We need a one-tonne rack arbor press for small repair shops and assembly benches. People there push bearings, bushes and pins in and out by hand, a few dozen times a day, and our dealers keep asking for one. Plan on 3,000 a year. One person should reach the full tonne by leaning on the lever, with no more than 650 N at the grip, and an ordinary 200 N pull should still give 3 kN. The ram must stay where it's left and not rock, and the owner must be able to take up wear with ordinary spanners.

For the work itself: a disc 180 mm across and 60 thick has to go centrally under the ram, and assemblies 110 tall have to fit as well. The ram should travel at least 130 mm down to the work support. Shafts from 15 to 30 mm must go in from the front and hang down through the press with the part on them well supported. It will live in oily, dusty rooms. It sits at the right-hand end of a bench in a space 320 deep and 150 wide; the lever and whatever holds it may stand and swing outside that, past the bench's end. It bolts to the two M10 holes, 92 mm apart side by side, that our benches already have. I'd like it at 16 kg or less, because one person carries it.

We have our own milling, turning, grinding, gear cutting, sheet metal, welding and paint. Around us are iron and aluminium foundries, a forge, plastics moulders, press shops, heat treaters, platers and the usual fastener stockists.

**Design reasoning**

**What a tonne asks of the lever**

One tonne is 9.81 kN at the ram. With 650 N at the grip, the hand must move at least 15 times as far as the ram before friction, and clearly more with it. I choose one rack and one pinion. A second gear stage would cut the pull but add a shaft and more turning for every stroke.

The pinion has 11 teeth of module 2.5, so its pitch radius is 13.75 mm. The lever's end stands 289 mm from the axis: 21 to 1. The torque is 9.81 kN x 13.75 mm = 135 N m, and I allow 160 N m with friction. A hand on the middle of the end cap, at 274.5 mm, pulls 583 N. Twelve teeth would need 636 N, which leaves almost nothing for a dry rack.

Eleven teeth would be undercut if cut normally, so the profile is shifted by 0.4 modules; about 0.36 is needed. The tips are turned to 34 mm, which leaves lands 1.1 mm wide to harden. The contact ratio is 1.45.

**Pinion behind the ram**

With the pinion behind the ram, pulling the lever forward and down lowers the ram. In front, the same pull would raise it. The shaft axis is 24.75 mm behind the ram's axis and 252 mm above the feet.

One turn feeds 86 mm, so a full stroke takes more than one turn. The lever therefore slides through a cross hole in the shaft: the user pushes it through and pulls again from above. A ratchet would save that movement, but it would put another toothed part in the torque path. The rod drives the hub by shape. A star knob with an M6 stud only stops it sliding.

**A C-frame that barely opens**

The work needs an open front and a deep throat, so the frame is a C. The throat is 103 mm from the ram's axis, straight up to 66 mm above the anvil, and then curves forward into the head.

A plain 11 mm web, 118 mm deep just above the deck, would see about 70 MPa at its inner edge there. A flange 110 wide and 11 thick along that edge puts iron where the tension is. The bending arm to the centroid is 137 mm, and the stress there falls to 15 + 4 = 19 MPa.

The base must carry the same moment forward: 9.81 kN x 108 mm = 1.06 kN m. A hollow base with a 7 mm middle rib has a second moment of about 0.44 million mm⁴ there. Widening the rib to a keel 40 wide, reaching from the deck to 1 mm off the bench, gives about 0.98 million. The deck then sees about 24 MPa. The keel costs about 1.3 kg, and I accept that. The flange meets the deck in a 12 mm fillet, because the tension turns a corner there.

Grey iron of grade 250 suits this shape. At 3,000 a year a sand casting beats welding up web, flange, bosses and ribs, and it damps knocks. It parts on the web's middle plane, so both shaft bosses draw freely, and one core hollows the base. This asks for 1 degree of draft, walls of 6 mm or more, and 3 mm of stock on machined faces.

**Guiding the ram and taking up wear**

The ram is 25 mm square and 252 long. A broached square hole would guide it, but pockets for wear plates would be hard to cut inside it. I mill an open channel in the head and close it with a bolted front plate.

The teeth push the ram forward with 9.81 kN x tan 20° = 3.6 kN. They also push down 11 mm behind the ram's axis, which tips its lower part forward until its back meets the top of the channel, 44 mm above the pinion's axis. A 4 mm wear plate takes this to two M8 adjusters in the front plate, 17 mm above and below that axis. The lower one carries (9.81 x 11 + 3.57 x 44) / 61 = 4.3 kN, and the lower two of the plate's four M8 bolts about 1.6 kN each. An identical wear plate with two more adjusters presses on the ram's left side. Lock nuts hold all four.

The same drag holds the ram up. Ram and lever together need about 62 N at the ram when the lever is level at full reach: 11 N of ram, and 0.7 N m of lever over 13.75 mm. A return spring would do it too, but would pull against the user.

**A shaft that goes in from one side**

The shaft runs directly in the iron. Bearing pressure is about 10 MPa on the small journal and 6 MPa on the large one, at hand speed, so bushes would add parts for little gain. The bores are 22 and 35 mm. The large one lets the 34 mm teeth pass in from the right. A 40 mm hub stops the shaft one way and a collar the other, with 0.2 mm of float.

The hub holds the lever 203 mm out from the ram's axis. At 93 mm the lever's cap would pass 13 mm from the base, where it could trap a hand, and would strike a 180 mm disc, whose edge stands 22 mm outside the base. At 203 mm it passes 123 mm from the base and 101 mm from the disc; ISO 13854 asks 100 mm for a hand. A plain hub of this length would add 1.1 kg. Turned down to 23 mm between its shoulder and the lever, it adds 0.35 kg, and pull and torque together make about 130 MPa in that neck. The pull also twists the frame with 583 N x 203 mm = 118 N m, or about 13 MPa of shear in web and flange.

Shaft and ram are pre-treated 42CrMo4. Pinion and rack are induction-hardened: flank pressure is about 1,800 MPa at the pitch line, and I estimate 2,050 MPa at the lowest point where one tooth carries it all. The shaft is turned, hobbed and ground. The ram is sawn from drawn square bar before its rack is cut, so little steel is wasted.

The lever is 16 mm rod of tempered C45. Where it leaves the hub it sees 583 N x 254 mm over 402 mm³, or 370 MPa, against a yield of about 500. With a pipe on it, it folds at about 500 / 370 x 1.7 = 2.3 tonnes, with 150 MPa in the flange's fillet. In the shaft's steel, which yields at about 750, it would fold only at 3.4 tonnes and 220 MPa, too near what the iron bears.

**Supporting the work**

A fixed table slot would suit one shaft size. A round anvil, turning on a pin 37 mm behind the ram, offers slots of 17, 22, 30 and 38 mm, each ending under the ram. The table below is forked, 34 mm wide at the top, with a 40 mm round end. The widest slot also lets the ram's corners through, so the ram can follow work down through the anvil.

The anvil is sand-cast iron, faced on both sides. The front plate is cast too. Wear plates are blanked from strip; collar, caps and pin are turned from bar. Bolts, adjusters, nuts, set screw and knob are bought.

**Order of assembly**

1. Grease the shaft, push it in from the right, and fit the collar and its screw.
2. Lay in the side wear plate, then the ram, with its teeth in mesh.
3. Stick the front wear plate into the front plate with grease and bolt both on.
4. Fit adjusters and nuts, set a light drag and lock them.
5. Pass the lever through with one cap on, then fit the other cap and the knob.
6. Press the pin into the anvil and set it on the table.

**Check against the brief**

- One tonne: to be tested. Lever, flange and deck hold by the sums above. I estimate 64 MPa in the flange's fillet, 340 MPa at the rack's roots and 0.3 mm of throat opening. A proof load must confirm these. Life at a few dozen strokes a day isn't shown: wear of the flanks and fatigue of rack roots and rod must be worked out.
- 650 N at the grip: 583 N, with friction allowed for; to be tested.
- 3 kN from a 200 N pull: 3.4 kN on the same allowance; to be tested.
- Disc 180 x 60: met, with 103 mm of reach up to 66 mm high. The lever swings past its edge with 101 mm to spare.
- Work 110 tall: met, 132 mm under the head. Reach there is shorter, because the throat curves forward.
- Travel of 130 mm: met, 150 mm down to the anvil.
- Shafts of 15 to 30 mm: all go in, but good support is missed at a full 17, 22 or 30 mm. Such a shaft doesn't pass the slot of its own size, and the next one leaves at least 2.5 mm free round it, or 4 mm at 22 and 30, so a slim inner ring finds little or no seat. These three slots must be opened just enough to pass their shafts. Shafts that hang more than 76 mm below the anvil's top need a slot in the bench, open to the front; the buyer must say whether the benches may be cut.
- Bench space 320 x 150: met, 285 x 136 including the front adjusters, with the lever side flush with the bench's end. Hub, lever and knob overhang that end by 180 mm.
- M10 bolts at 92 mm: met, with 11 mm holes.
- Ram stays put, doesn't rock, wear taken up: adjustment met, by four M8 screws and lock nuts that take 13 mm spanners; holding at full reach and rocking to be tested.
- Oily, dusty rooms: not shown. The rack and the two oil holes are open to dust; the holes need plugs, which aren't in the model yet, and wear in dust is to be tested.
- 16 kg: missed. It weighs 17.5 kg, and the keel and the long hub are the reason. So 1.5 kg must come out of the frame; stress, throat opening and the frame's twist under the lever's pull must then be worked out again.
- 3,000 a year: the processes suit it; not costed.

Weak spots: at full reach the lever's cap dips 37 mm below the feet, so nothing may stand in its swing past the bench's end. Upward, and down through the widest slot, the ram stops with a pinion tooth against the rack's plain end; whether the tooth bears a full pull there must be worked out, or a separate stop added. Only the folding of the rod limits the force if someone puts a pipe on the lever. C45 can turn out stronger than its stated yield, so a bending test must confirm, before release, that the rod carries the full tonne but folds well before iron or teeth break.

The model that follows doesn't have the lighter frame, the opened slots or the oil holes' plugs yet; they must be made before release.

design.py (build123d, millimetres) builds the pieces and their assembly, and ends with product, the parts list, where each made piece names the folder of its shop programs. Its other words: bodies: what moves as one, the first standing still; joins: how the copies of a body hold; joints: a tree, each at 0 in the pose drawn; after: joints that move first; holds_by: the pair that keeps a setting, or hand, or load; lifts_off: kept on by its weight, or free to be pulled out; stops: copies that meet at the end of a range; couples: gears, screws, belts and cables; order: each copy with the way it comes from, and how far; show: about six seconds of the product at work; stands: false if it is held, hung or bolted down; mounted: what a wall, door or bench holds; comes_out: pulls right out; edge: stands at a table's edge; carries: the load of its use; yearly: how many are made in a year; spec: the ratings, loads, sizes and flows of such a product; tolerances: datums, sizes and fits that matter, by piece.

FILE: design.py
"""Manual rack arbor press, 1 tonne. The ram moves along the z axis; the lever is on the +y side."""
from functools import cache
from math import acos, atan2, cos, degrees, pi, radians, sin, sqrt, tan

from build123d import *


RATED_N, RATED_NM = 9810, 160  # at the ram; at the pinion, with friction

# Castings
DRAFT, POCKET_DRAFT = 1, 2
STOCK, SMALL_STOCK = 3, 2  # on the machined faces of the frame, and of the front plate and anvil
BLEND_R, WEB_BLEND_R = 4, 3.5

# Rack and pinion: ISO 53 flanks and depths
MODULE, PRESSURE_ANGLE, RACK_ROOT_R = 2.5, 20, 0.95
TEETH, SHIFT, BACKLASH = 11, 0.4, 0.1  # 21 to 1 at the lever's end, shifted against undercut
PITCH, PITCH_R, TOOTH_DEPTH = pi * MODULE, MODULE * TEETH / 2, 2.25 * MODULE
ROOT_R = PITCH_R + (1 + SHIFT) * MODULE - TOOTH_DEPTH
TIP_D = 34  # topped, so that the hardened tips keep a land of 0.4 modules

# Ram
RAM_W, RAM_L, RAM_EDGE_R = 25, 252, 0.5
RACK_GAPS, RACK_START = 24, 23  # the lowest gap, from the ram's foot
RACK_X = MODULE - RAM_W / 2  # pitch line

# Frame: base and table
BASE_FRONT, BASE_L, BASE_W, BASE_H = 44, 272, 136, 56
BASE_REAR = BASE_FRONT - BASE_L
FRONT_R, REAR_R, EDGE_R = 20, 10, 6
TABLE_Z, TABLE_REAR, FORK_W = 58, -77, 36
EDGE_BREAK = 0.5  # round the table and its fork, and at the bench holes
BAY_FRONT, BAY_REAR, PAD_SLOPE = -22, -59, 48
BAY_Y, BAY_R = 24, 14  # the land round the anvil's pin
ARCH_FRONT, ARCH_REAR, ARCH_H, ARCH_R = -5, -190, 8, 5
DROP_D = 42  # the fork's round end at the feet: it passes all that the anvil's widest slot does
END_WALL, WALL, RIB, CELL_R = 12, 6, 7, 10  # the base is hollow and ribbed
DECK, REAR_DECK = 10, 7  # in tension before the throat flange, and idle behind it
KEEL_W = 40  # the middle rib, where it carries the throat's whole moment
BELLY_FRONT, BELLY_REAR, BELLY_Z, BELLY_RAMP = -47, -163, 1, 30  # the keel reaches down between the feet, just clear of the bench
BENCH_D, BENCH_X, BENCH_PITCH = 11, -175, 92  # ISO 273 clearance for two M10 bench bolts
BENCH_BOSS, BENCH_FOOT_D = 22, 20  # solid from each bolt's head down to the bench
BENCH_HOLES = [(BENCH_X, side * BENCH_PITCH / 2) for side in (-1, 1)]
BENCH_MOUTHS = [(x, y, BASE_H - abs(y) * tan(radians(DRAFT))) for x, y in BENCH_HOLES]
BENCH_CSK = BENCH_D + 2 * EDGE_BREAK

# Frame: web and throat flange
WEB_T, WEB_R, WEB_CENTRE, WEB_LEAN, WEB_EDGE_R = 11, 97, (-106, 233), 6, 4.5
THROAT, THROAT_Z, THROAT_R, THROAT_RISE = 103, 142, 58, 20
FLANGE_W, FLANGE_T, FLANGE_EDGE_R, HAUNCH_R = 110, 11, 3, 12
TAPER_X, TAPER_ANGLE, TAPER_R = -88, 24, 60
FLANGE_X = -THROAT - FLANGE_T / 2

# Frame: head
HEAD_Z, HEAD_H, HEAD_W, HEAD_FRONT, HEAD_REAR = 252, 88, 64, 13, -30
HEAD_EDGE_R, HEAD_SWEEP, BOSS_EDGE_R = 2, 20, 8
SHAFT_X = RACK_X - PITCH_R - SHIFT * MODULE
COLLAR_BOSS_D, COLLAR_BOSS = 45, 51  # across at the web, and out from it
LEVER_BOSS_D, LEVER_BOSS = 48, 60
CHANNEL_W = RAM_W + 0.1
SMALL_BORE, LARGE_BORE, BORE_FLOOR, BORE_CHAMFER = 22, 35, -15, 0.5  # H7, stepped
OIL_D, OIL_CSK, OIL_IN = 3, 6, 9
OIL_HOLES = [(SHAFT_X, y, HEAD_Z + d / 2 - abs(y) * tan(radians(DRAFT))) for d, y in ((COLLAR_BOSS_D, OIL_IN - COLLAR_BOSS), (LEVER_BOSS_D, LEVER_BOSS - OIL_IN))]

# Plate bolts, adjusters and lock nuts: M8 x 1.25, ISO 4017 and ISO 4032
SCREW_D, SCREW_CORE, SCREW_CLEAR, SCREW_AF, SCREW_HEAD, NUT_H = 8, 6.8, 9, 13, 5.3, 6.8
HEX_CHAMFER, TIP_CHAMFER = 1.2, 0.6
BOLT_L, FRONT_SCREW_L, SIDE_SCREW_L = 30, 35, 30
BOLT_THREAD, BOLT_DRILL = 16, 20
BOLT_DY, BOLT_DZ, FRONT_PITCH, SIDE_PITCH = 48, 71, 34, 42
BOLTS = [(i * BOLT_DY / 2, j * BOLT_DZ / 2) for i in (-1, 1) for j in (-1, 1)]
FRONT_SCREWS = [(0, j * FRONT_PITCH / 2) for j in (-1, 1)]
SIDE_SCREWS = [(0, j * SIDE_PITCH / 2) for j in (-1, 1)]
SIDE_SEAT_D, SIDE_SEAT = 16, 30.5  # spot faces under the side lock nuts, out from the web

# Front plate and wear plates
PLATE_T, PLATE_R = 17, 2
PANEL_W, PANEL_H, PANEL_DEPTH, PANEL_DRAFT, PANEL_R, PANEL_BLEND_R = 51, 75, 6, 8, 4, 2
SEAT_D, NUT_BOSS_D, NUT_SEAT, SPOT_FACE_D = 17, 18, 15, 20
WEAR_L, WEAR_W, WEAR_T, WEAR_R = 56, 18, 4, 4
WEAR_PLAY, SIDE_POCKET_L = 0.5, 62
WEAR_BACK = RAM_W / 2 + WEAR_T  # from the ram's axis to the adjusters' tips
PLATE_POCKET = WEAR_BACK + WEAR_PLAY - HEAD_FRONT

# Pinion shaft and collar
SHAFT_START, SHAFT_END, SHAFT_EDGE = -65, 220, 0.5
HUB_D = 40  # carries the lever; its shoulder runs on the end of the lever boss
HUB_NECK = (LEVER_BOSS + 8, 180)  # between these the hub is turned down to NECK_D, to save weight
RUN_PLAY, END_FLOAT = 0.05, 0.2
SMALL_JOURNAL, LARGE_JOURNAL = SMALL_BORE - RUN_PLAY, LARGE_BORE - RUN_PLAY
FACE_W = 28  # the teeth pass in through the large bore and stay clear of its floor
NECK_D, NECK_L, NECK_R = 23, 22, 2  # room for the hob to run out
SMALL_RELIEF, LARGE_RELIEF, RELIEF_W, RELIEF_R = 19.5, 31, 4, 1  # room for the grinding wheel
TEETH_START, TEETH_END = -FACE_W / 2, FACE_W / 2
CENTRE_D = 5  # 60 degree centre
HUB_CENTRE_D = 7.5  # the second centre, round the knob's thread
FLAT_DEPTH, FLAT_W = 1, 8  # seat of the collar screw
COLLAR_D, COLLAR_L, COLLAR_EDGE_R, COLLAR_CHAMFER = 38, 15, 1.5, 1
COLLAR_Y = -COLLAR_BOSS - END_FLOAT - COLLAR_L / 2
SET_D, SET_L, SET_AF = 6, 8, 3  # ISO 4026 M6

# Lever, caps and knob
LEVER_D, LEVER_HOLE, LEVER_HOLE_EDGE, LEVER_Y = 16, 16.2, 0.4, 203  # far enough out for a hand beside a 180 mm disc
LEVER_L, LEVER_ANGLE = 280, 42.5  # between the caps; back from upright
STUD_D, STUD_PITCH, STUD_L, STUD_CHAMFER = 10, 1.5, 16, 1.2  # M10
STUD_NECK_D, STUD_NECK_L = 7.7, 3
CAP_L, CAP_D, CAP_NECK_D, CAP_EDGE_R = 29, 23, 19, 1.5
CAP_THREAD, CAP_DRILL = 19, 23
KNOB_D, KNOB_H, KNOB_HUB, KNOB_HUB_H, KNOB_LOBES = 32, 21, 12, 10, 7  # DIN 6336
KNOB_THREAD, KNOB_STUD, KNOB_INSERT, KNOB_ANCHOR = 6, 16, 7, 13

# Anvil
ANVIL_D, ANVIL_T, ANVIL_OFFSET, ANVIL_CORNER_R, ANVIL_EDGE = 116, 18, 37, 2, 1
ANVIL_FACE_R = ANVIL_D / 2 - ANVIL_T * tan(radians(POCKET_DRAFT)) - ANVIL_EDGE
ANVIL_SLOTS = (22, 17, 38, 30)  # each ends round under the ram
ANVIL_TURN = 4
PIN_HOLE, PIN_DEPTH, PIN_IN, PIN_OUT, PIN_CHAMFER = 10, 12, 11, 19, 0.8  # H7 in anvil and table
PIN_SEAT, PIN_JOURNAL = PIN_HOLE + 0.028, PIN_HOLE - RUN_PLAY  # the middle of s6, pressed into the anvil; turning in the table

ON_END = (Align.CENTER, Align.CENTER, Align.MIN)
HANGING = (Align.CENTER, Align.CENTER, Align.MAX)
HEAD_FACE = Plane.YZ.shift_origin((0, 0, HEAD_Z)).offset(HEAD_FRONT)
SIDE_VIEW = Plane.XZ.shift_origin((0, 0, HEAD_Z))
SHAFT_VIEW = Plane((SHAFT_X, 0, HEAD_Z), x_dir=(1, 0, 0), z_dir=(0, 1, 0))


def walls(body, axis):
    """The faces of a prism that run along the axis, and so take the draft."""
    return [face for face in body.faces() if abs(face.normal_at().dot(axis.direction)) < 0.01]


def off_parting(edges):
    return [edge for edge in edges if edge.center().Y < -0.01]


def base_half(top):
    with BuildPart() as base:
        with Locations((BASE_REAR, -BASE_W / 2, -STOCK)):
            Box(BASE_L, BASE_W / 2, top + STOCK, align=Align.MIN)
        draft(walls(base, Axis.Y), Plane.XZ, DRAFT)
        rear, *_, front = base.faces().sort_by(Axis.Y)[0].edges().sort_by(Axis.X)
        fillet(front, FRONT_R)
        fillet(rear, REAR_R)
    return base.part


def table_half():
    """The raised pad of the table, with a bay in its side that stays as cast."""
    with BuildPart() as table:
        with BuildSketch(Plane.XY.offset(TABLE_Z - DECK)) as plan:
            with Locations((TABLE_REAR, 0)):
                Rectangle(BASE_L, 2 * BASE_W, align=(Align.MIN, Align.CENTER))
            with Locations((BAY_REAR, -BAY_Y)):
                Rectangle(BAY_FRONT - BAY_REAR, BASE_W, align=(Align.MIN, Align.MAX), mode=Mode.SUBTRACT)
            fillet(plan.vertices().group_by(Axis.Y)[1], BAY_R)
        extrude(amount=DECK + 2 * STOCK)
        draft(walls(table, Axis.Z), Plane.XY.offset(TABLE_Z), PAD_SLOPE)
        add(base_half(TABLE_Z + STOCK), mode=Mode.INTERSECT)
    return table.part


def flange_half():
    """The throat flange rises from the base, bends forward and narrows into the head."""
    with BuildPart() as flange:
        with BuildSketch(Plane.XZ):
            with BuildLine():
                upright = Line((-THROAT, BASE_H - DECK), (-THROAT, THROAT_Z))
                bend = JernArc(upright @ 1, upright % 1, THROAT_R, THROAT_RISE - 90)
                PolarLine(bend @ 1, HEAD_REAR + FLANGE_T - (bend @ 1).X, THROAT_RISE, length_mode=LengthMode.HORIZONTAL)
                offset(amount=FLANGE_T, side=Side.LEFT)
            make_face()
        extrude(amount=BASE_W / 2)
        draft(walls(flange, Axis.Y), Plane.XZ, DRAFT)
        with BuildSketch() as plan:
            nose = -FLANGE_W / 2 - TAPER_X * tan(radians(TAPER_ANGLE))
            Polygon((BASE_REAR, 0), (BASE_REAR, -FLANGE_W / 2), (TAPER_X, -FLANGE_W / 2), (0, nose), (0, 0), align=None)
            fillet(plan.vertices().group_by(Axis.Y)[0].sort_by(Axis.X)[-1], TAPER_R)
        extrude(amount=HEAD_Z, mode=Mode.INTERSECT)
        fillet([edge for edge in flange.edges() if edge.bounding_box().max.Y < -1 and edge.length > FLANGE_T + 1], FLANGE_EDGE_R)
    return flange.part


def haunch_half():
    """A wide fillet where the throat flange pulls on the deck; it follows the draft of both."""
    with BuildPart() as haunch:
        with BuildSketch(Plane.XZ), Locations((HAUNCH_R - THROAT, HAUNCH_R + BASE_H)):
            Rectangle(HAUNCH_R + FLANGE_T / 2, HAUNCH_R + FLANGE_T / 2, align=Align.MAX)
            Circle(HAUNCH_R, mode=Mode.SUBTRACT)
        extrude(amount=FLANGE_W / 2 - FLANGE_EDGE_R, dir=(-tan(radians(DRAFT)), -1, -tan(radians(DRAFT))))
        fillet(haunch.edges().filter_by(GeomType.CIRCLE).sort_by(Axis.Y)[0], FLANGE_EDGE_R)
    return haunch.part


def web_half():
    """A round crown and a leaning back; the web's other edges lie inside base, flange and head."""
    with BuildPart() as web:
        with BuildSketch(Plane.XZ):
            with BuildLine():
                crown = CenterArc(WEB_CENTRE, WEB_R, 0, 180 - WEB_LEAN)
                back = PolarLine(crown @ 1, (crown @ 1).Y - BASE_H + DECK, -90 - WEB_LEAN, length_mode=LengthMode.VERTICAL)
                Polyline(back @ 1, (FLANGE_X, BASE_H - DECK), (FLANGE_X, THROAT_Z))
                bend = JernArc((FLANGE_X, THROAT_Z), (0, 1), THROAT_R + FLANGE_T / 2, THROAT_RISE - 90)
                Polyline(bend @ 1, ((crown @ 0).X, HEAD_Z - HEAD_H / 2 + FLANGE_T), crown @ 0)
            make_face()
        extrude(amount=WEB_T / 2)
        fillet(web.faces().sort_by(Axis.Y)[0].edges().sort_by(SortBy.LENGTH)[-2:], WEB_EDGE_R)
    return web.part


def head_half(boss_d, boss):
    with BuildPart() as head:
        with BuildSketch(Plane.XY.offset(HEAD_Z - HEAD_H / 2)):
            root = HEAD_REAR - HEAD_W / 2 * tan(radians(HEAD_SWEEP))
            Polygon((root, 0), (HEAD_REAR, -HEAD_W / 2), (HEAD_FRONT + STOCK, -HEAD_W / 2), (HEAD_FRONT + STOCK, 0), align=None)
        extrude(amount=HEAD_H)
        draft(walls(head, Axis.Y), Plane.XZ, DRAFT)
        fillet([edge for edge in off_parting(head.edges()) if edge.center().X < HEAD_FRONT], HEAD_EDGE_R)
        with Locations(SIDE_VIEW * Pos(SHAFT_X, 0)):
            Cone(boss_d / 2, boss_d / 2 - (boss + STOCK) * tan(radians(DRAFT)), boss + STOCK, align=ON_END)
        fillet(off_parting(head.edges(Select.NEW)), BLEND_R)
        fillet(head.edges().sort_by(Axis.Y)[0], BOSS_EDGE_R)
    return head.part


def frame_half(boss_d, boss):
    with BuildPart() as base:
        add(base_half(BASE_H))
        fillet(off_parting(base.faces().sort_by(Axis.Z)[-1].edges()), EDGE_R)
    with BuildPart() as half:
        add(head_half(boss_d, boss))
        for member, radius in ((flange_half(), BLEND_R), (web_half(), WEB_BLEND_R)):
            add(member)
            fillet([edge for edge in off_parting(half.edges(Select.NEW)) if edge.center().Z > BASE_H], radius)
        add(base.part)
        fillet(off_parting(half.edges(Select.NEW)), BLEND_R)
        add([haunch_half(), table_half()])
    return half.part


@cache
def frame_casting():
    """The outside of the frame as cast, with its machining stock; it parts on the middle of the web."""
    return frame_half(COLLAR_BOSS_D, COLLAR_BOSS) + mirror(frame_half(LEVER_BOSS_D, LEVER_BOSS), Plane.XZ)


def base_cell(outline):
    with BuildPart() as cell:
        deck = DECK if outline.center().X > FLANGE_X else REAR_DECK
        extrude(outline.moved(Pos(Z=ARCH_H)), BASE_H - deck - ARCH_H)
        draft(walls(cell, Axis.Z), Plane.XY.offset(ARCH_H), POCKET_DRAFT)
        fillet(cell.edges().group_by(Axis.Z)[-1], BLEND_R)
    return cell.part


def belly(keel):
    with BuildPart() as part:
        with BuildSketch(Plane.XZ), Locations((BELLY_FRONT, ARCH_H)):
            Trapezoid(BELLY_FRONT - BELLY_REAR, ARCH_H + STOCK, BELLY_RAMP, rotation=180, align=Align.MIN)
        extrude(amount=KEEL_W, both=True)
        extrude(keel.moved(Pos(Z=ARCH_H)), -ARCH_H - STOCK, taper=POCKET_DRAFT, mode=Mode.INTERSECT)
    return part.part


@cache
def base_room():
    """What the core takes out of the base: the fork, the arch between the feet, and four cells between keel, rib and bosses."""
    with BuildSketch() as hollow:
        with Locations((BASE_FRONT - BASE_L / 2, 0)):
            RectangleRounded(BASE_L - 2 * END_WALL, BASE_W - 2 * WALL, CELL_R)
    with BuildSketch() as keel:  # it widens toward the throat and branches round the fork
        side = [(BASE_REAR, RIB / 2), (FLANGE_X, KEEL_W / 2), (-ANVIL_OFFSET, KEEL_W / 2), (-DROP_D / 4, DROP_D / 2 + WALL), (BASE_FRONT, DROP_D / 2 + WALL)]
        Polygon(*[(x, -y) for x, y in side], *reversed(side), align=None)
    with BuildSketch() as cells:
        with Locations((BASE_FRONT - BASE_L / 2, 0)):
            Rectangle(BASE_L - 2 * END_WALL, BASE_W - 2 * WALL)
        add(keel.sketch, mode=Mode.SUBTRACT)
        with Locations((FLANGE_X, 0)):
            Rectangle(RIB, BASE_W, mode=Mode.SUBTRACT)
        with Locations((BENCH_X, -BASE_W / 2), (BENCH_X, BASE_W / 2)):
            Rectangle(BENCH_BOSS, BASE_W - BENCH_PITCH + BENCH_BOSS, mode=Mode.SUBTRACT)
        fillet(cells.vertices(), CELL_R)
    with BuildPart() as room:
        with BuildSketch(Plane.XY.offset(-STOCK)):
            Rectangle(BASE_FRONT + STOCK, FORK_W, align=(Align.MIN, Align.CENTER))
            Circle(DROP_D / 2)
        extrude(amount=TABLE_Z + 3 * STOCK)
        draft(walls(room, Axis.Z), Plane.XY, DRAFT)
        with BuildSketch(Plane.XZ) as arch:
            with Locations((ARCH_REAR, -STOCK)):
                Rectangle(ARCH_FRONT - ARCH_REAR, STOCK + ARCH_H, align=Align.MIN)
            fillet(arch.vertices().group_by(Axis.Y)[-1], ARCH_R)
        extrude(amount=BASE_W, both=True)
        extrude(hollow.sketch.moved(Pos(Z=-STOCK)), STOCK + ARCH_H)
        with BuildSketch(Plane.XY.offset(ARCH_H)), Locations(*BENCH_HOLES):
            Circle(BENCH_FOOT_D / 2)
        extrude(amount=-STOCK - ARCH_H, taper=POCKET_DRAFT, mode=Mode.SUBTRACT)
        add(belly(keel.sketch), mode=Mode.SUBTRACT)
        add([base_cell(outline) for outline in cells.faces()])
    return room.part


def make_frame():
    with BuildPart() as frame:
        add(frame_casting())
        add(base_room(), mode=Mode.SUBTRACT)
        split(bisect_by=Plane.XY)  # feet
        with Locations((BELLY_REAR, 0, BELLY_Z)):  # belly of the keel
            Box(BELLY_FRONT - BELLY_REAR, BASE_W, STOCK, align=(Align.MIN, Align.CENTER, Align.MAX), mode=Mode.SUBTRACT)
        with Locations((TABLE_REAR - STOCK, 0, TABLE_Z)):  # table
            Box(BASE_L, BASE_W, 2 * STOCK, align=(Align.MIN, Align.CENTER, Align.MIN), mode=Mode.SUBTRACT)
        rim = frame.faces().sort_by_distance((-ANVIL_OFFSET, 0, TABLE_Z))[0].edges()
        chamfer([edge for edge in rim if edge.center().X > BAY_FRONT + 1 or abs(edge.center().Y) > BASE_W / 2 - 1], EDGE_BREAK)
        with Locations(HEAD_FACE):  # seat of the front plate, and the ram's channel
            Box(2 * HEAD_W, 2 * HEAD_H, 2 * STOCK, align=ON_END, mode=Mode.SUBTRACT)
            Box(CHANNEL_W, 2 * HEAD_H, HEAD_FRONT + CHANNEL_W / 2, align=HANGING, mode=Mode.SUBTRACT)
        with BuildSketch(HEAD_FACE):  # pocket of the side wear plate
            with Locations((-RAM_W / 2, 0)):
                SlotOverall(SIDE_POCKET_L, 2 * (WEAR_T + WEAR_PLAY), rotation=90)
        extrude(amount=-WEAR_W - 2 * WEAR_PLAY, mode=Mode.SUBTRACT)
        with Locations(SHAFT_VIEW.offset(LEVER_BOSS), SHAFT_VIEW.offset(-COLLAR_BOSS - 2 * STOCK)):  # ends of the bosses
            Cylinder(LEVER_BOSS_D / 2, 2 * STOCK, align=ON_END, mode=Mode.SUBTRACT)
        with Locations(SHAFT_VIEW.offset(LEVER_BOSS)):
            CounterBoreHole(SMALL_BORE / 2, LARGE_BORE / 2, LEVER_BOSS - BORE_FLOOR)
        mouths = [(SHAFT_VIEW.offset(LEVER_BOSS), LARGE_BORE), (SHAFT_VIEW.offset(BORE_FLOOR), SMALL_BORE), (SIDE_VIEW.offset(COLLAR_BOSS) * Pos(SHAFT_X, 0), SMALL_BORE)]
        for mouth, bore in mouths:  # lead-ins
            with Locations(mouth):
                Cone(bore / 2 - BORE_CHAMFER, bore / 2 + BORE_CHAMFER, 2 * BORE_CHAMFER, align=HANGING, mode=Mode.SUBTRACT)
        with Locations(HEAD_FACE), Locations(*BOLTS):
            CounterBoreHole(SCREW_CORE / 2, SCREW_D / 2, BOLT_THREAD, BOLT_DRILL)
        with Locations(SIDE_VIEW.offset(SIDE_SEAT)), Locations(*SIDE_SCREWS):
            Cylinder(SCREW_D / 2, SIDE_SEAT, align=HANGING, mode=Mode.SUBTRACT)
            Cylinder(SIDE_SEAT_D / 2, COLLAR_BOSS, align=ON_END, mode=Mode.SUBTRACT)
        with Locations(*OIL_HOLES):
            Cylinder(OIL_D / 2, COLLAR_BOSS_D / 2, align=HANGING, mode=Mode.SUBTRACT)
            Cone(0, OIL_CSK, OIL_CSK, mode=Mode.SUBTRACT)
        with Locations(*BENCH_HOLES):
            Cylinder(BENCH_D / 2, BASE_H, align=ON_END, mode=Mode.SUBTRACT)
        with Locations(*BENCH_MOUTHS):
            Cone(0, BENCH_CSK, BENCH_CSK, mode=Mode.SUBTRACT)
        with Locations((-ANVIL_OFFSET, 0)):
            Cylinder(PIN_HOLE / 2, TABLE_Z, align=ON_END, mode=Mode.SUBTRACT)
    return frame.part


def make_ram():
    mouth = PITCH / 2 + BACKLASH + 2 * MODULE * tan(radians(PRESSURE_ANGLE))
    with BuildPart() as ram:
        with BuildSketch():
            RectangleRounded(RAM_W, RAM_W, RAM_EDGE_R)
        extrude(amount=RAM_L)
        with BuildSketch(Plane.XZ) as gaps:
            with Locations(*[(-RAM_W / 2, RACK_START + k * PITCH) for k in range(RACK_GAPS)]):
                Trapezoid(mouth, TOOTH_DEPTH, 90 - PRESSURE_ANGLE, rotation=-90, align=(Align.CENTER, Align.MIN))
            fillet(gaps.vertices().group_by(Axis.X)[-1], RACK_ROOT_R)
        extrude(amount=RAM_W, both=True, mode=Mode.SUBTRACT)
    return ram.part


def flank_point(r):
    """The point at radius r on the involute flank of the pinion's tooth that lies along x."""
    pressure = radians(PRESSURE_ANGLE)
    roll = acos(PITCH_R * cos(pressure) / r)
    thickness = PITCH / 2 + 2 * SHIFT * MODULE * tan(pressure) - BACKLASH
    angle = thickness / (2 * PITCH_R) + tan(pressure) - pressure - tan(roll) + roll
    return Vector(r * cos(angle), r * sin(angle))


def make_pinion_shaft():
    """Along z, which becomes the product's y; one tooth and the cross hole lie along x, the flat faces -x."""
    base_r, outer_r = PITCH_R * cos(radians(PRESSURE_ANGLE)), LARGE_BORE / 2
    steps = [(SMALL_JOURNAL, SHAFT_START, TEETH_START - RELIEF_W), (SMALL_RELIEF, TEETH_START - RELIEF_W, TEETH_START), (TIP_D, TEETH_START, TEETH_END),
             (NECK_D, TEETH_END, TEETH_END + NECK_L), (LARGE_JOURNAL, TEETH_END + NECK_L, LEVER_BOSS - RELIEF_W),
             (LARGE_RELIEF, LEVER_BOSS - RELIEF_W, LEVER_BOSS), (HUB_D, LEVER_BOSS, HUB_NECK[0]), (NECK_D, *HUB_NECK), (HUB_D, HUB_NECK[1], SHAFT_END)]
    with BuildPart() as gap:
        with BuildSketch(Plane.XY.offset(TEETH_START)):
            with BuildLine():
                flank = Spline([flank_point(base_r + (outer_r - base_r) * (k / 6) ** 2) for k in range(1, 7)])
                other = mirror(flank, Plane.XZ.rotated((0, 0, 180 / TEETH))).edge()
                ThreePointArc(flank @ 0, Vector(ROOT_R, 0).rotate(Axis.Z, 180 / TEETH), other @ 0)
                ThreePointArc(flank @ 1, Vector(outer_r, 0).rotate(Axis.Z, 180 / TEETH), other @ 1)
            make_face()
        extrude(amount=FACE_W + NECK_R)
    with BuildPart() as shaft:
        with BuildSketch(Plane.XZ) as outline:
            Polygon(*[(d / 2, z) for d, *ends in steps for z in ends], (0, SHAFT_END), (0, SHAFT_START), align=None)
            for groove, radius in ((NECK_D, NECK_R), (SMALL_RELIEF, RELIEF_R), (LARGE_RELIEF, RELIEF_R)):
                fillet([corner for corner in outline.vertices() if abs(2 * corner.X - groove) < 0.01], radius)
            lead_ins = [(SMALL_JOURNAL / 2, SHAFT_START), (LARGE_JOURNAL / 2, TEETH_END + NECK_L), *[(HUB_D / 2, z) for z in (*HUB_NECK, SHAFT_END)]]
            chamfer([outline.vertices().sort_by_distance(at)[0] for at in lead_ins], SHAFT_EDGE)
        revolve(axis=Axis.Z)
        with PolarLocations(0, TEETH):
            add(gap.part, mode=Mode.SUBTRACT)
        with Locations(Plane.YZ * Pos(0, LEVER_Y)):
            Cylinder(LEVER_HOLE / 2, HUB_D, mode=Mode.SUBTRACT)
        chamfer(shaft.edges(Select.LAST).filter_by(GeomType.BSPLINE), LEVER_HOLE_EDGE)
        with Locations((0, 0, SHAFT_END)):
            Cylinder(KNOB_THREAD / 2, SHAFT_END - LEVER_Y, align=HANGING, mode=Mode.SUBTRACT)
            Cone(0, HUB_CENTRE_D / 2, HUB_CENTRE_D / 2 * sqrt(3), align=HANGING, mode=Mode.SUBTRACT)
        with Locations((0, 0, SHAFT_START)):
            Cone(CENTRE_D / 2, 0, CENTRE_D / 2 * sqrt(3), align=ON_END, mode=Mode.SUBTRACT)
        with Locations((-SMALL_BORE / 2, 0, COLLAR_Y)):
            Box(2 * FLAT_DEPTH, SMALL_BORE, FLAT_W, mode=Mode.SUBTRACT)
    return shaft.part


def make_collar():
    with BuildPart() as collar:
        Cylinder(COLLAR_D / 2, COLLAR_L)
        fillet(collar.edges().filter_by(GeomType.CIRCLE), COLLAR_EDGE_R)
        Hole(SMALL_BORE / 2)
        chamfer(collar.edges(Select.LAST).filter_by(GeomType.CIRCLE), COLLAR_CHAMFER)
        with Locations(Plane.YZ):
            Cylinder(SET_D / 2, COLLAR_D, align=ON_END, mode=Mode.SUBTRACT)
    return collar.part


def make_lever():
    with BuildPart() as lever:
        with Locations((0, 0, LEVER_L / 2 + STUD_NECK_L)):
            Cylinder(STUD_D / 2, STUD_L - STUD_NECK_L, align=ON_END)
        chamfer(lever.edges().sort_by(Axis.Z)[-1], STUD_CHAMFER)
        Cylinder(STUD_NECK_D / 2, LEVER_L / 2 + STUD_NECK_L, align=ON_END)
        Cylinder(LEVER_D / 2, LEVER_L / 2, align=ON_END)
        mirror(about=Plane.XY)
    return lever.part


def make_lever_cap():
    with BuildPart() as cap:
        Cone(CAP_NECK_D / 2, CAP_D / 2, CAP_L, align=ON_END)
        fillet(cap.edges().sort_by(Axis.Z)[-1], CAP_EDGE_R)
        with Locations(Rot(X=180)):
            CounterBoreHole((STUD_D - STUD_PITCH) / 2, STUD_D / 2, CAP_THREAD, CAP_DRILL)
    return cap.part


def front_plate_casting():
    """A rim with a seat for each bolt, round a sunk panel with two bosses; y is upright."""
    with BuildPart() as panel:
        with BuildSketch(Plane.XY.offset(PLATE_T - PANEL_DEPTH)) as outline:
            Rectangle(PANEL_W, PANEL_H)
            with Locations(*BOLTS):
                Circle(SEAT_D / 2, mode=Mode.SUBTRACT)
            fillet(outline.vertices(), PANEL_R)
            with Locations(*FRONT_SCREWS):
                Circle(NUT_BOSS_D / 2, mode=Mode.SUBTRACT)
        extrude(amount=PANEL_DEPTH + SMALL_STOCK)
        draft(walls(panel, Axis.Z), Plane.XY.offset(PLATE_T), -PANEL_DRAFT)
        fillet(panel.edges().group_by(Axis.Z)[0], PANEL_BLEND_R)
    with BuildPart() as plate:
        with BuildSketch(Plane.XY.offset(-SMALL_STOCK)):
            RectangleRounded(HEAD_W, HEAD_H, PLATE_R)
        extrude(amount=PLATE_T + 2 * SMALL_STOCK)
        draft(walls(plate, Axis.Z), Plane.XY, DRAFT)
        add(panel.part, mode=Mode.SUBTRACT)
    return plate.part


def make_front_plate():
    with BuildPart() as plate:
        add(front_plate_casting())
        Box(2 * HEAD_W, 2 * HEAD_H, PLATE_T, align=ON_END, mode=Mode.INTERSECT)
        with BuildSketch():  # pocket of the front wear plate
            RectangleRounded(WEAR_W + 2 * WEAR_PLAY, WEAR_L + 2 * WEAR_PLAY, WEAR_R + WEAR_PLAY)
        extrude(amount=PLATE_POCKET, mode=Mode.SUBTRACT)
        with Locations((0, 0, PLATE_T)):
            with Locations(*FRONT_SCREWS):
                CounterBoreHole(SCREW_D / 2, SPOT_FACE_D / 2, PLATE_T - NUT_SEAT)
            with Locations(*BOLTS):
                Hole(SCREW_CLEAR / 2)
    return plate.part


def make_wear_plate():
    with BuildPart() as plate:
        with BuildSketch():
            RectangleRounded(WEAR_W, WEAR_L, WEAR_R)
        extrude(amount=WEAR_T)
    return plate.part


def anvil_casting():
    with BuildPart() as anvil:
        with BuildSketch(Plane.XY.offset(-SMALL_STOCK)) as plan:
            Circle(ANVIL_D / 2)
            for k, width in enumerate(ANVIL_SLOTS):
                with Locations(Rot(Z=k * 360 / len(ANVIL_SLOTS)) * Pos(ANVIL_OFFSET + ANVIL_D / 2, 0)):
                    SlotCenterToCenter(ANVIL_D, width, mode=Mode.SUBTRACT)
            fillet(plan.vertices().sort_by_distance((0, 0, 0))[-2 * len(ANVIL_SLOTS):], ANVIL_CORNER_R)
        extrude(amount=ANVIL_T + 2 * SMALL_STOCK)
        draft(walls(anvil, Axis.Z), Plane.XY, POCKET_DRAFT)
    return anvil.part


def make_anvil():
    with BuildPart() as anvil:
        add(anvil_casting())
        Cylinder(ANVIL_D, ANVIL_T, align=ON_END, mode=Mode.INTERSECT)
        with Locations((0, 0, ANVIL_T)):  # the rim's upper edge is broken
            Cone(ANVIL_FACE_R + ANVIL_T, ANVIL_FACE_R, ANVIL_T, align=HANGING, mode=Mode.INTERSECT)
        Cylinder(PIN_HOLE / 2, PIN_DEPTH, align=ON_END, mode=Mode.SUBTRACT)
    return anvil.part


def make_anvil_pin():
    with BuildPart() as pin:
        Cylinder(PIN_SEAT / 2, PIN_IN, align=ON_END)
        Cylinder(PIN_JOURNAL / 2, PIN_OUT, align=HANGING)
        chamfer([pin.edges().sort_by(Axis.Z)[end] for end in (0, -1)], PIN_CHAMFER)
    return pin.part


def hexagon(height):
    with BuildPart() as part:
        with BuildSketch():
            RegularPolygon(SCREW_AF / 2, 6, major_radius=False)
        extrude(amount=height)
        with BuildSketch(Plane.XZ) as crown:
            Rectangle(SCREW_AF / 2 + HEX_CHAMFER, height, align=Align.MIN)
            chamfer(crown.vertices().group_by(Axis.X)[-1], HEX_CHAMFER)
        revolve(axis=Axis.Z, mode=Mode.INTERSECT)
    return part.part


def make_bolt(length):
    with BuildPart() as bolt:
        Cylinder(SCREW_D / 2, length, align=HANGING)
        chamfer(bolt.edges().sort_by(Axis.Z)[0], TIP_CHAMFER)
        add(hexagon(SCREW_HEAD))
    return bolt.part


def make_lock_nut():
    with BuildPart() as nut:
        add(hexagon(NUT_H))
        Hole(SCREW_D / 2)
    return nut.part


def make_collar_screw():
    with BuildPart() as screw:
        Cylinder(SET_D / 2, SET_L, align=HANGING)
        chamfer(screw.edges().sort_by(Axis.Z)[0], TIP_CHAMFER)
        with BuildSketch():
            RegularPolygon(SET_AF / 2, 6, major_radius=False)
        extrude(amount=-SET_AF, mode=Mode.SUBTRACT)
    return screw.part


def make_star_knob():
    with BuildPart() as knob:
        with BuildSketch(Plane.XY.offset(KNOB_HUB_H)) as star:
            Circle(KNOB_D / 2)
            with PolarLocations(KNOB_D * 0.56, KNOB_LOBES):
                Circle(KNOB_D * 0.15, mode=Mode.SUBTRACT)
            fillet(star.vertices(), KNOB_D * 0.06)
        extrude(amount=KNOB_H - KNOB_HUB_H)
        with Locations((0, 0, KNOB_H - KNOB_D * 0.9)):  # domed top
            Sphere(KNOB_D * 0.9, mode=Mode.INTERSECT)
        fillet(knob.faces().sort_by(Axis.Z)[-1].edges(), KNOB_D * 0.03)
        Cylinder(KNOB_HUB / 2, KNOB_HUB_H, align=ON_END)
        Cylinder(KNOB_INSERT / 2, KNOB_ANCHOR, align=ON_END, mode=Mode.SUBTRACT)
    return knob.part


def make_knob_stud():
    with BuildPart() as stud:
        Cylinder(KNOB_INSERT / 2, KNOB_ANCHOR, align=ON_END)
        Cylinder(KNOB_THREAD / 2, KNOB_STUD, align=HANGING)
        chamfer(stud.edges().sort_by(Axis.Z)[0], TIP_CHAMFER)
    return stud.part


FEED = radians(PITCH_R)  # mm of ram a degree of lever
GAPS_BELOW = 3  # between the lowest gap and the one that this tooth enters
RAM_Z = HEAD_Z - (90 - LEVER_ANGLE) * FEED - GAPS_BELOW * PITCH - RACK_START
STROKE = RAM_Z - TABLE_Z - ANVIL_T  # down to the anvil
TIP = flank_point(TIP_D / 2)
TIP_TURN = degrees(acos((-RAM_W / 2 - SHAFT_X) / TIP.length) + atan2(TIP.Y, TIP.X))
LIFT = HEAD_Z - (RAM_Z + RACK_START - PITCH) - TIP_TURN * FEED  # up, until a tooth meets the ram's plain end
DROP = RAM_Z + RACK_START + RACK_GAPS * PITCH - HEAD_Z - TIP_TURN * FEED  # down through the widest slot, until a tooth meets the other end
WIDEST_SLOT = 180 - ANVIL_TURN  # the anvil's turn that brings it under the ram
REACH = LEVER_L - HUB_D
ROD_Y = LEVER_Y - (LEVER_HOLE - LEVER_D) / 2  # the knob presses the lever against the wall of its hole
UP_LEVER = Vector(-sin(radians(LEVER_ANGLE)), 0, cos(radians(LEVER_ANGLE)))

if __name__ == "__main__":
    shaft = Location(SHAFT_VIEW) * Rot(Z=-90 - LEVER_ANGLE)
    rod = shaft * Pos(REACH / 2, 0, ROD_Y) * Rot(Y=90)
    knob = shaft * Pos(Z=ROD_Y + LEVER_D / 2 + KNOB_STUD)
    front, side = Location(HEAD_FACE), Location(SIDE_VIEW)
    anvil = Pos(-ANVIL_OFFSET, 0, TABLE_Z) * Rot(Z=ANVIL_TURN)
    cap, wear_plate, nut = make_lever_cap(), make_wear_plate(), make_lock_nut()
    bolt, front_screw, side_screw = make_bolt(BOLT_L), make_bolt(FRONT_SCREW_L), make_bolt(SIDE_SCREW_L)
    assembly = Compound(children=[
        Location() * make_frame(),  # Frame-1
        Pos(Z=RAM_Z) * make_ram(),  # Ram-1
        shaft * Rot(Z=180) * make_pinion_shaft(),  # Pinion shaft-1
        shaft * Pos(Z=COLLAR_Y) * make_collar(),  # Collar-1
        shaft * Pos(SMALL_BORE / 2 - FLAT_DEPTH + SET_L, 0, COLLAR_Y) * Rot(Y=90) * make_collar_screw(),  # Collar screw-1
        rod * make_lever(),  # Lever-1
        *[rod * Rot(X=turn) * Pos(Z=LEVER_L / 2) * cap for turn in (0, 180)],  # Lever cap
        knob * make_star_knob(),  # Star knob-1
        knob * make_knob_stud(),  # Knob stud-1
        front * make_front_plate(),  # Front plate-1
        front * Pos(Z=RAM_W / 2 - HEAD_FRONT) * wear_plate,  # Wear plate-1
        side * Pos(HEAD_FRONT - WEAR_PLAY - WEAR_W / 2, 0, RAM_W / 2) * wear_plate,  # Wear plate-2
        *[front * Pos(*at, PLATE_T) * Rot(Z=30) * bolt for at in BOLTS],  # Plate bolt
        *[front * Pos(*at, WEAR_BACK - HEAD_FRONT + FRONT_SCREW_L) * Rot(Z=30) * front_screw for at in FRONT_SCREWS],  # Front adjuster
        *[side * Pos(*at, WEAR_BACK + SIDE_SCREW_L) * side_screw for at in SIDE_SCREWS],  # Side adjuster
        *[front * Pos(*at, NUT_SEAT) * nut for at in FRONT_SCREWS],  # Lock nut
        *[side * Pos(*at, SIDE_SEAT) * nut for at in SIDE_SCREWS],  # Lock nut
        anvil * make_anvil(),  # Anvil-1
        anvil * make_anvil_pin(),  # Anvil pin-1
    ])


def thread(male, d, pitch, start, end):
    return {"male": male, "d": d, "pitch": pitch, "from": start, "to": end}


def put(copies, way, travel):
    return {"put": copies, "from": way, "travel": travel}


BLACK, KNOB = "blackened steel", "star knob 32, M6x16 stud, DIN 6336"
UP, FRONT, LEVER_SIDE, COLLAR_SIDE = [0, 0, 1], [1, 0, 0], [0, 1, 0], [0, -1, 0]
HUB = [SHAFT_X, ROD_Y, HEAD_Z]

product = {
    "name": "Rack arbor press, 1 tonne",
    "yearly": 3000,
    "pieces": {
        "Frame": {"folder": "frame", "material": "cast iron", "finish": "#d2191b paint"},  # grey iron, grade 250
        "Ram": {"folder": "ram", "material": "alloy steel 42CrMo4", "finish": BLACK},  # rack induction-hardened
        "Pinion shaft": {"folder": "pinion_shaft", "material": "alloy steel 42CrMo4", "finish": "steel"},
        "Collar": {"folder": "collar", "material": "free-cutting steel 11SMnPb30", "finish": BLACK},
        "Lever": {"folder": "lever", "material": "steel C45", "finish": "chrome",  # quenched and tempered, yield about 500 MPa: it folds before the iron breaks
                  "threads": [thread(True, STUD_D, STUD_PITCH, [0, 0, end * (LEVER_L / 2 + STUD_NECK_L)], [0, 0, end * (LEVER_L / 2 + STUD_L)]) for end in (-1, 1)]},
        "Lever cap": {"folder": "lever_cap", "material": "free-cutting steel 11SMnPb30", "finish": BLACK,
                      "threads": [thread(False, STUD_D, STUD_PITCH, [0, 0, 0], [0, 0, CAP_THREAD])]},
        "Front plate": {"folder": "front_plate", "material": "cast iron", "finish": "zinc steel"},  # zinc-plated iron
        "Wear plate": {"folder": "wear_plate", "material": "steel C45", "finish": "steel"},
        "Anvil": {"folder": "anvil", "material": "cast iron", "finish": "steel"},  # bright faces; the cast rim and slots are painted
        "Anvil pin": {"folder": "anvil_pin", "material": "free-cutting steel 11SMnPb30", "finish": "steel"},
        "Plate bolt": {"bought": f"ISO4017 M8x{BOLT_L}", "finish": BLACK},
        "Front adjuster": {"bought": f"ISO4017 M8x{FRONT_SCREW_L}", "finish": BLACK},
        "Side adjuster": {"bought": f"ISO4017 M8x{SIDE_SCREW_L}", "finish": BLACK},
        "Lock nut": {"bought": "ISO4032 M8", "finish": BLACK},
        "Collar screw": {"bought": f"ISO4026 M6x{SET_L}", "finish": BLACK},
        "Star knob": {"bought": KNOB, "material": "pa6, glass-filled", "finish": "black plastic", "grams": 9},
        "Knob stud": {"bought": KNOB, "material": "zinc steel", "finish": "zinc steel", "grams": 6.6,
                      "threads": [thread(True, KNOB_THREAD, 1, [0, 0, 0], [0, 0, -KNOB_STUD])]},
    },
    "bodies": {
        "frame": ["Frame-1"],
        "ram": ["Ram-1"],
        "pinion": ["Pinion shaft-1", "Collar-1", "Collar screw-1"],
        "lever": ["Lever-1", "Lever cap-1", "Lever cap-2"],
        "knob": ["Star knob-1", "Knob stud-1"],
        "anvil": ["Anvil-1", "Anvil pin-1"],
    },
    "joins": [["Anvil pin-1", "Anvil-1", "press"]],
    "tolerances": {"Anvil pin": {"features": [{"at": [PIN_SEAT / 2, 0, PIN_IN / 2], "size": "js6"}]}},  # the seat is tight in every H7 hole
    "joints": [
        {"name": "lever", "type": "hinge", "on": "frame", "moves": "pinion", "at": [SHAFT_X, 0, HEAD_Z], "axis": LEVER_SIDE,
         "range": [-LIFT / FEED, DROP / FEED], "after": {"anvil": WIDEST_SLOT}, "holds_by": ["Wear plate-1", "Ram-1"]},
        {"name": "ram", "type": "slide", "on": "frame", "moves": "ram", "at": [0, 0, HEAD_Z], "axis": [0, 0, -1],
         "range": [-LIFT, DROP], "after": {"anvil": WIDEST_SLOT}, "holds_by": ["Wear plate-1", "Ram-1"]},  # the side wear plate drags on the ram too
        {"name": "knob", "type": "screw", "on": "pinion", "moves": "knob", "at": HUB, "axis": LEVER_SIDE, "pitch": 1, "range": [0, 9 * 360], "comes_out": True},
        {"name": "reach", "type": "slide", "on": "pinion", "moves": "lever", "at": HUB, "axis": -UP_LEVER,
         "range": [0, REACH], "after": {"knob": 360}, "holds_by": ["Knob stud-1", "Lever-1"]},
        {"name": "anvil", "type": "hinge", "on": "frame", "moves": "anvil", "at": [-ANVIL_OFFSET, 0, TABLE_Z], "axis": UP, "lifts_off": True},
    ],
    "couples": [{"follows": "ram", "drive": "lever", "ratio": FEED, "between": ["Ram-1", "Pinion shaft-1"]}],
    "stops": [
        {"joint": "ram", "at": DROP, "between": ["Ram-1", "Pinion shaft-1"]},  # over a narrower slot the anvil stops it first
        {"joint": "ram", "at": -LIFT, "between": ["Ram-1", "Pinion shaft-1"]},
        {"joint": "reach", "at": 0, "between": ["Lever cap-2", "Pinion shaft-1"]},
        {"joint": "reach", "at": REACH, "between": ["Lever cap-1", "Pinion shaft-1"]},
    ],
    "order": [
        {"put": ["Frame-1"]},
        put(["Pinion shaft-1"], LEVER_SIDE, 145),
        put(["Collar-1"], COLLAR_SIDE, 25),
        put(["Collar screw-1"], UP_LEVER, 15),
        put(["Wear plate-2"], FRONT, 25),
        put(["Ram-1"], FRONT, 35),
        {"group": "cover", "steps": [{"put": ["Front plate-1"]}, put(["Wear plate-1"], [-1, 0, 0], 10)]},  # greased into its pocket
        put(["@cover"], FRONT, 15),
        put([f"Plate bolt-{k}" for k in (1, 2, 3, 4)], FRONT, 35),
        *[step for k, (screw, way) in enumerate([("Front adjuster-1", FRONT), ("Front adjuster-2", FRONT), ("Side adjuster-1", COLLAR_SIDE), ("Side adjuster-2", COLLAR_SIDE)], 1)
          for step in ({"group": f"adjuster {k}", "steps": [{"put": [screw]}, put([f"Lock nut-{k}"], -Vector(way), 25)]}, put([f"@adjuster {k}"], way, 25))],
        {"group": "lever", "steps": [{"put": ["Lever-1"]}, put(["Lever cap-1"], UP_LEVER, 25)]},
        put(["@lever"], UP_LEVER, 70),
        put(["Lever cap-2"], -UP_LEVER, 25),
        put(["Star knob-1", "Knob stud-1"], LEVER_SIDE, 20),
        {"group": "anvil", "steps": [{"put": ["Anvil-1"]}, put(["Anvil pin-1"], [0, 0, -1], 20)]},
        put(["@anvil"], UP, 25),
    ],
    "show": [
        {"move": {"anvil": 90}, "seconds": 1},
        {"move": {"lever": STROKE / FEED}, "seconds": 2.5},
        {"move": {"lever": 0}, "seconds": 2},
        {"move": {"anvil": 0}, "seconds": 0.8},
    ],
    "stands": False,  # it is bolted to the edge of a bench, where the lever swings clear
    "mounted": ["Frame-1"],
    "edge": [0, 1, BASE_W / 2],
    "carries": [{"on": ["Anvil-1"], "newtons": RATED_N}],
    "spec": {
        "work": [{"drive": "lever", "by": "arm", "out": "ram", "travel": round(LIFT + DROP), "newtons": RATED_N}],  # 580 N: body weight behind the arm
        "loads": [{"on": "Ram-1", "newtons": RATED_N, "way": UP, "at": [0, 0, RAM_Z]}, {"joint": "lever", "newton_metres": RATED_NM}],
        "mates": [["Frame-1", f"holes {BENCH_PITCH}"]],
        "size": [285, 316, 472],
        "grams": 17450,
    },
}
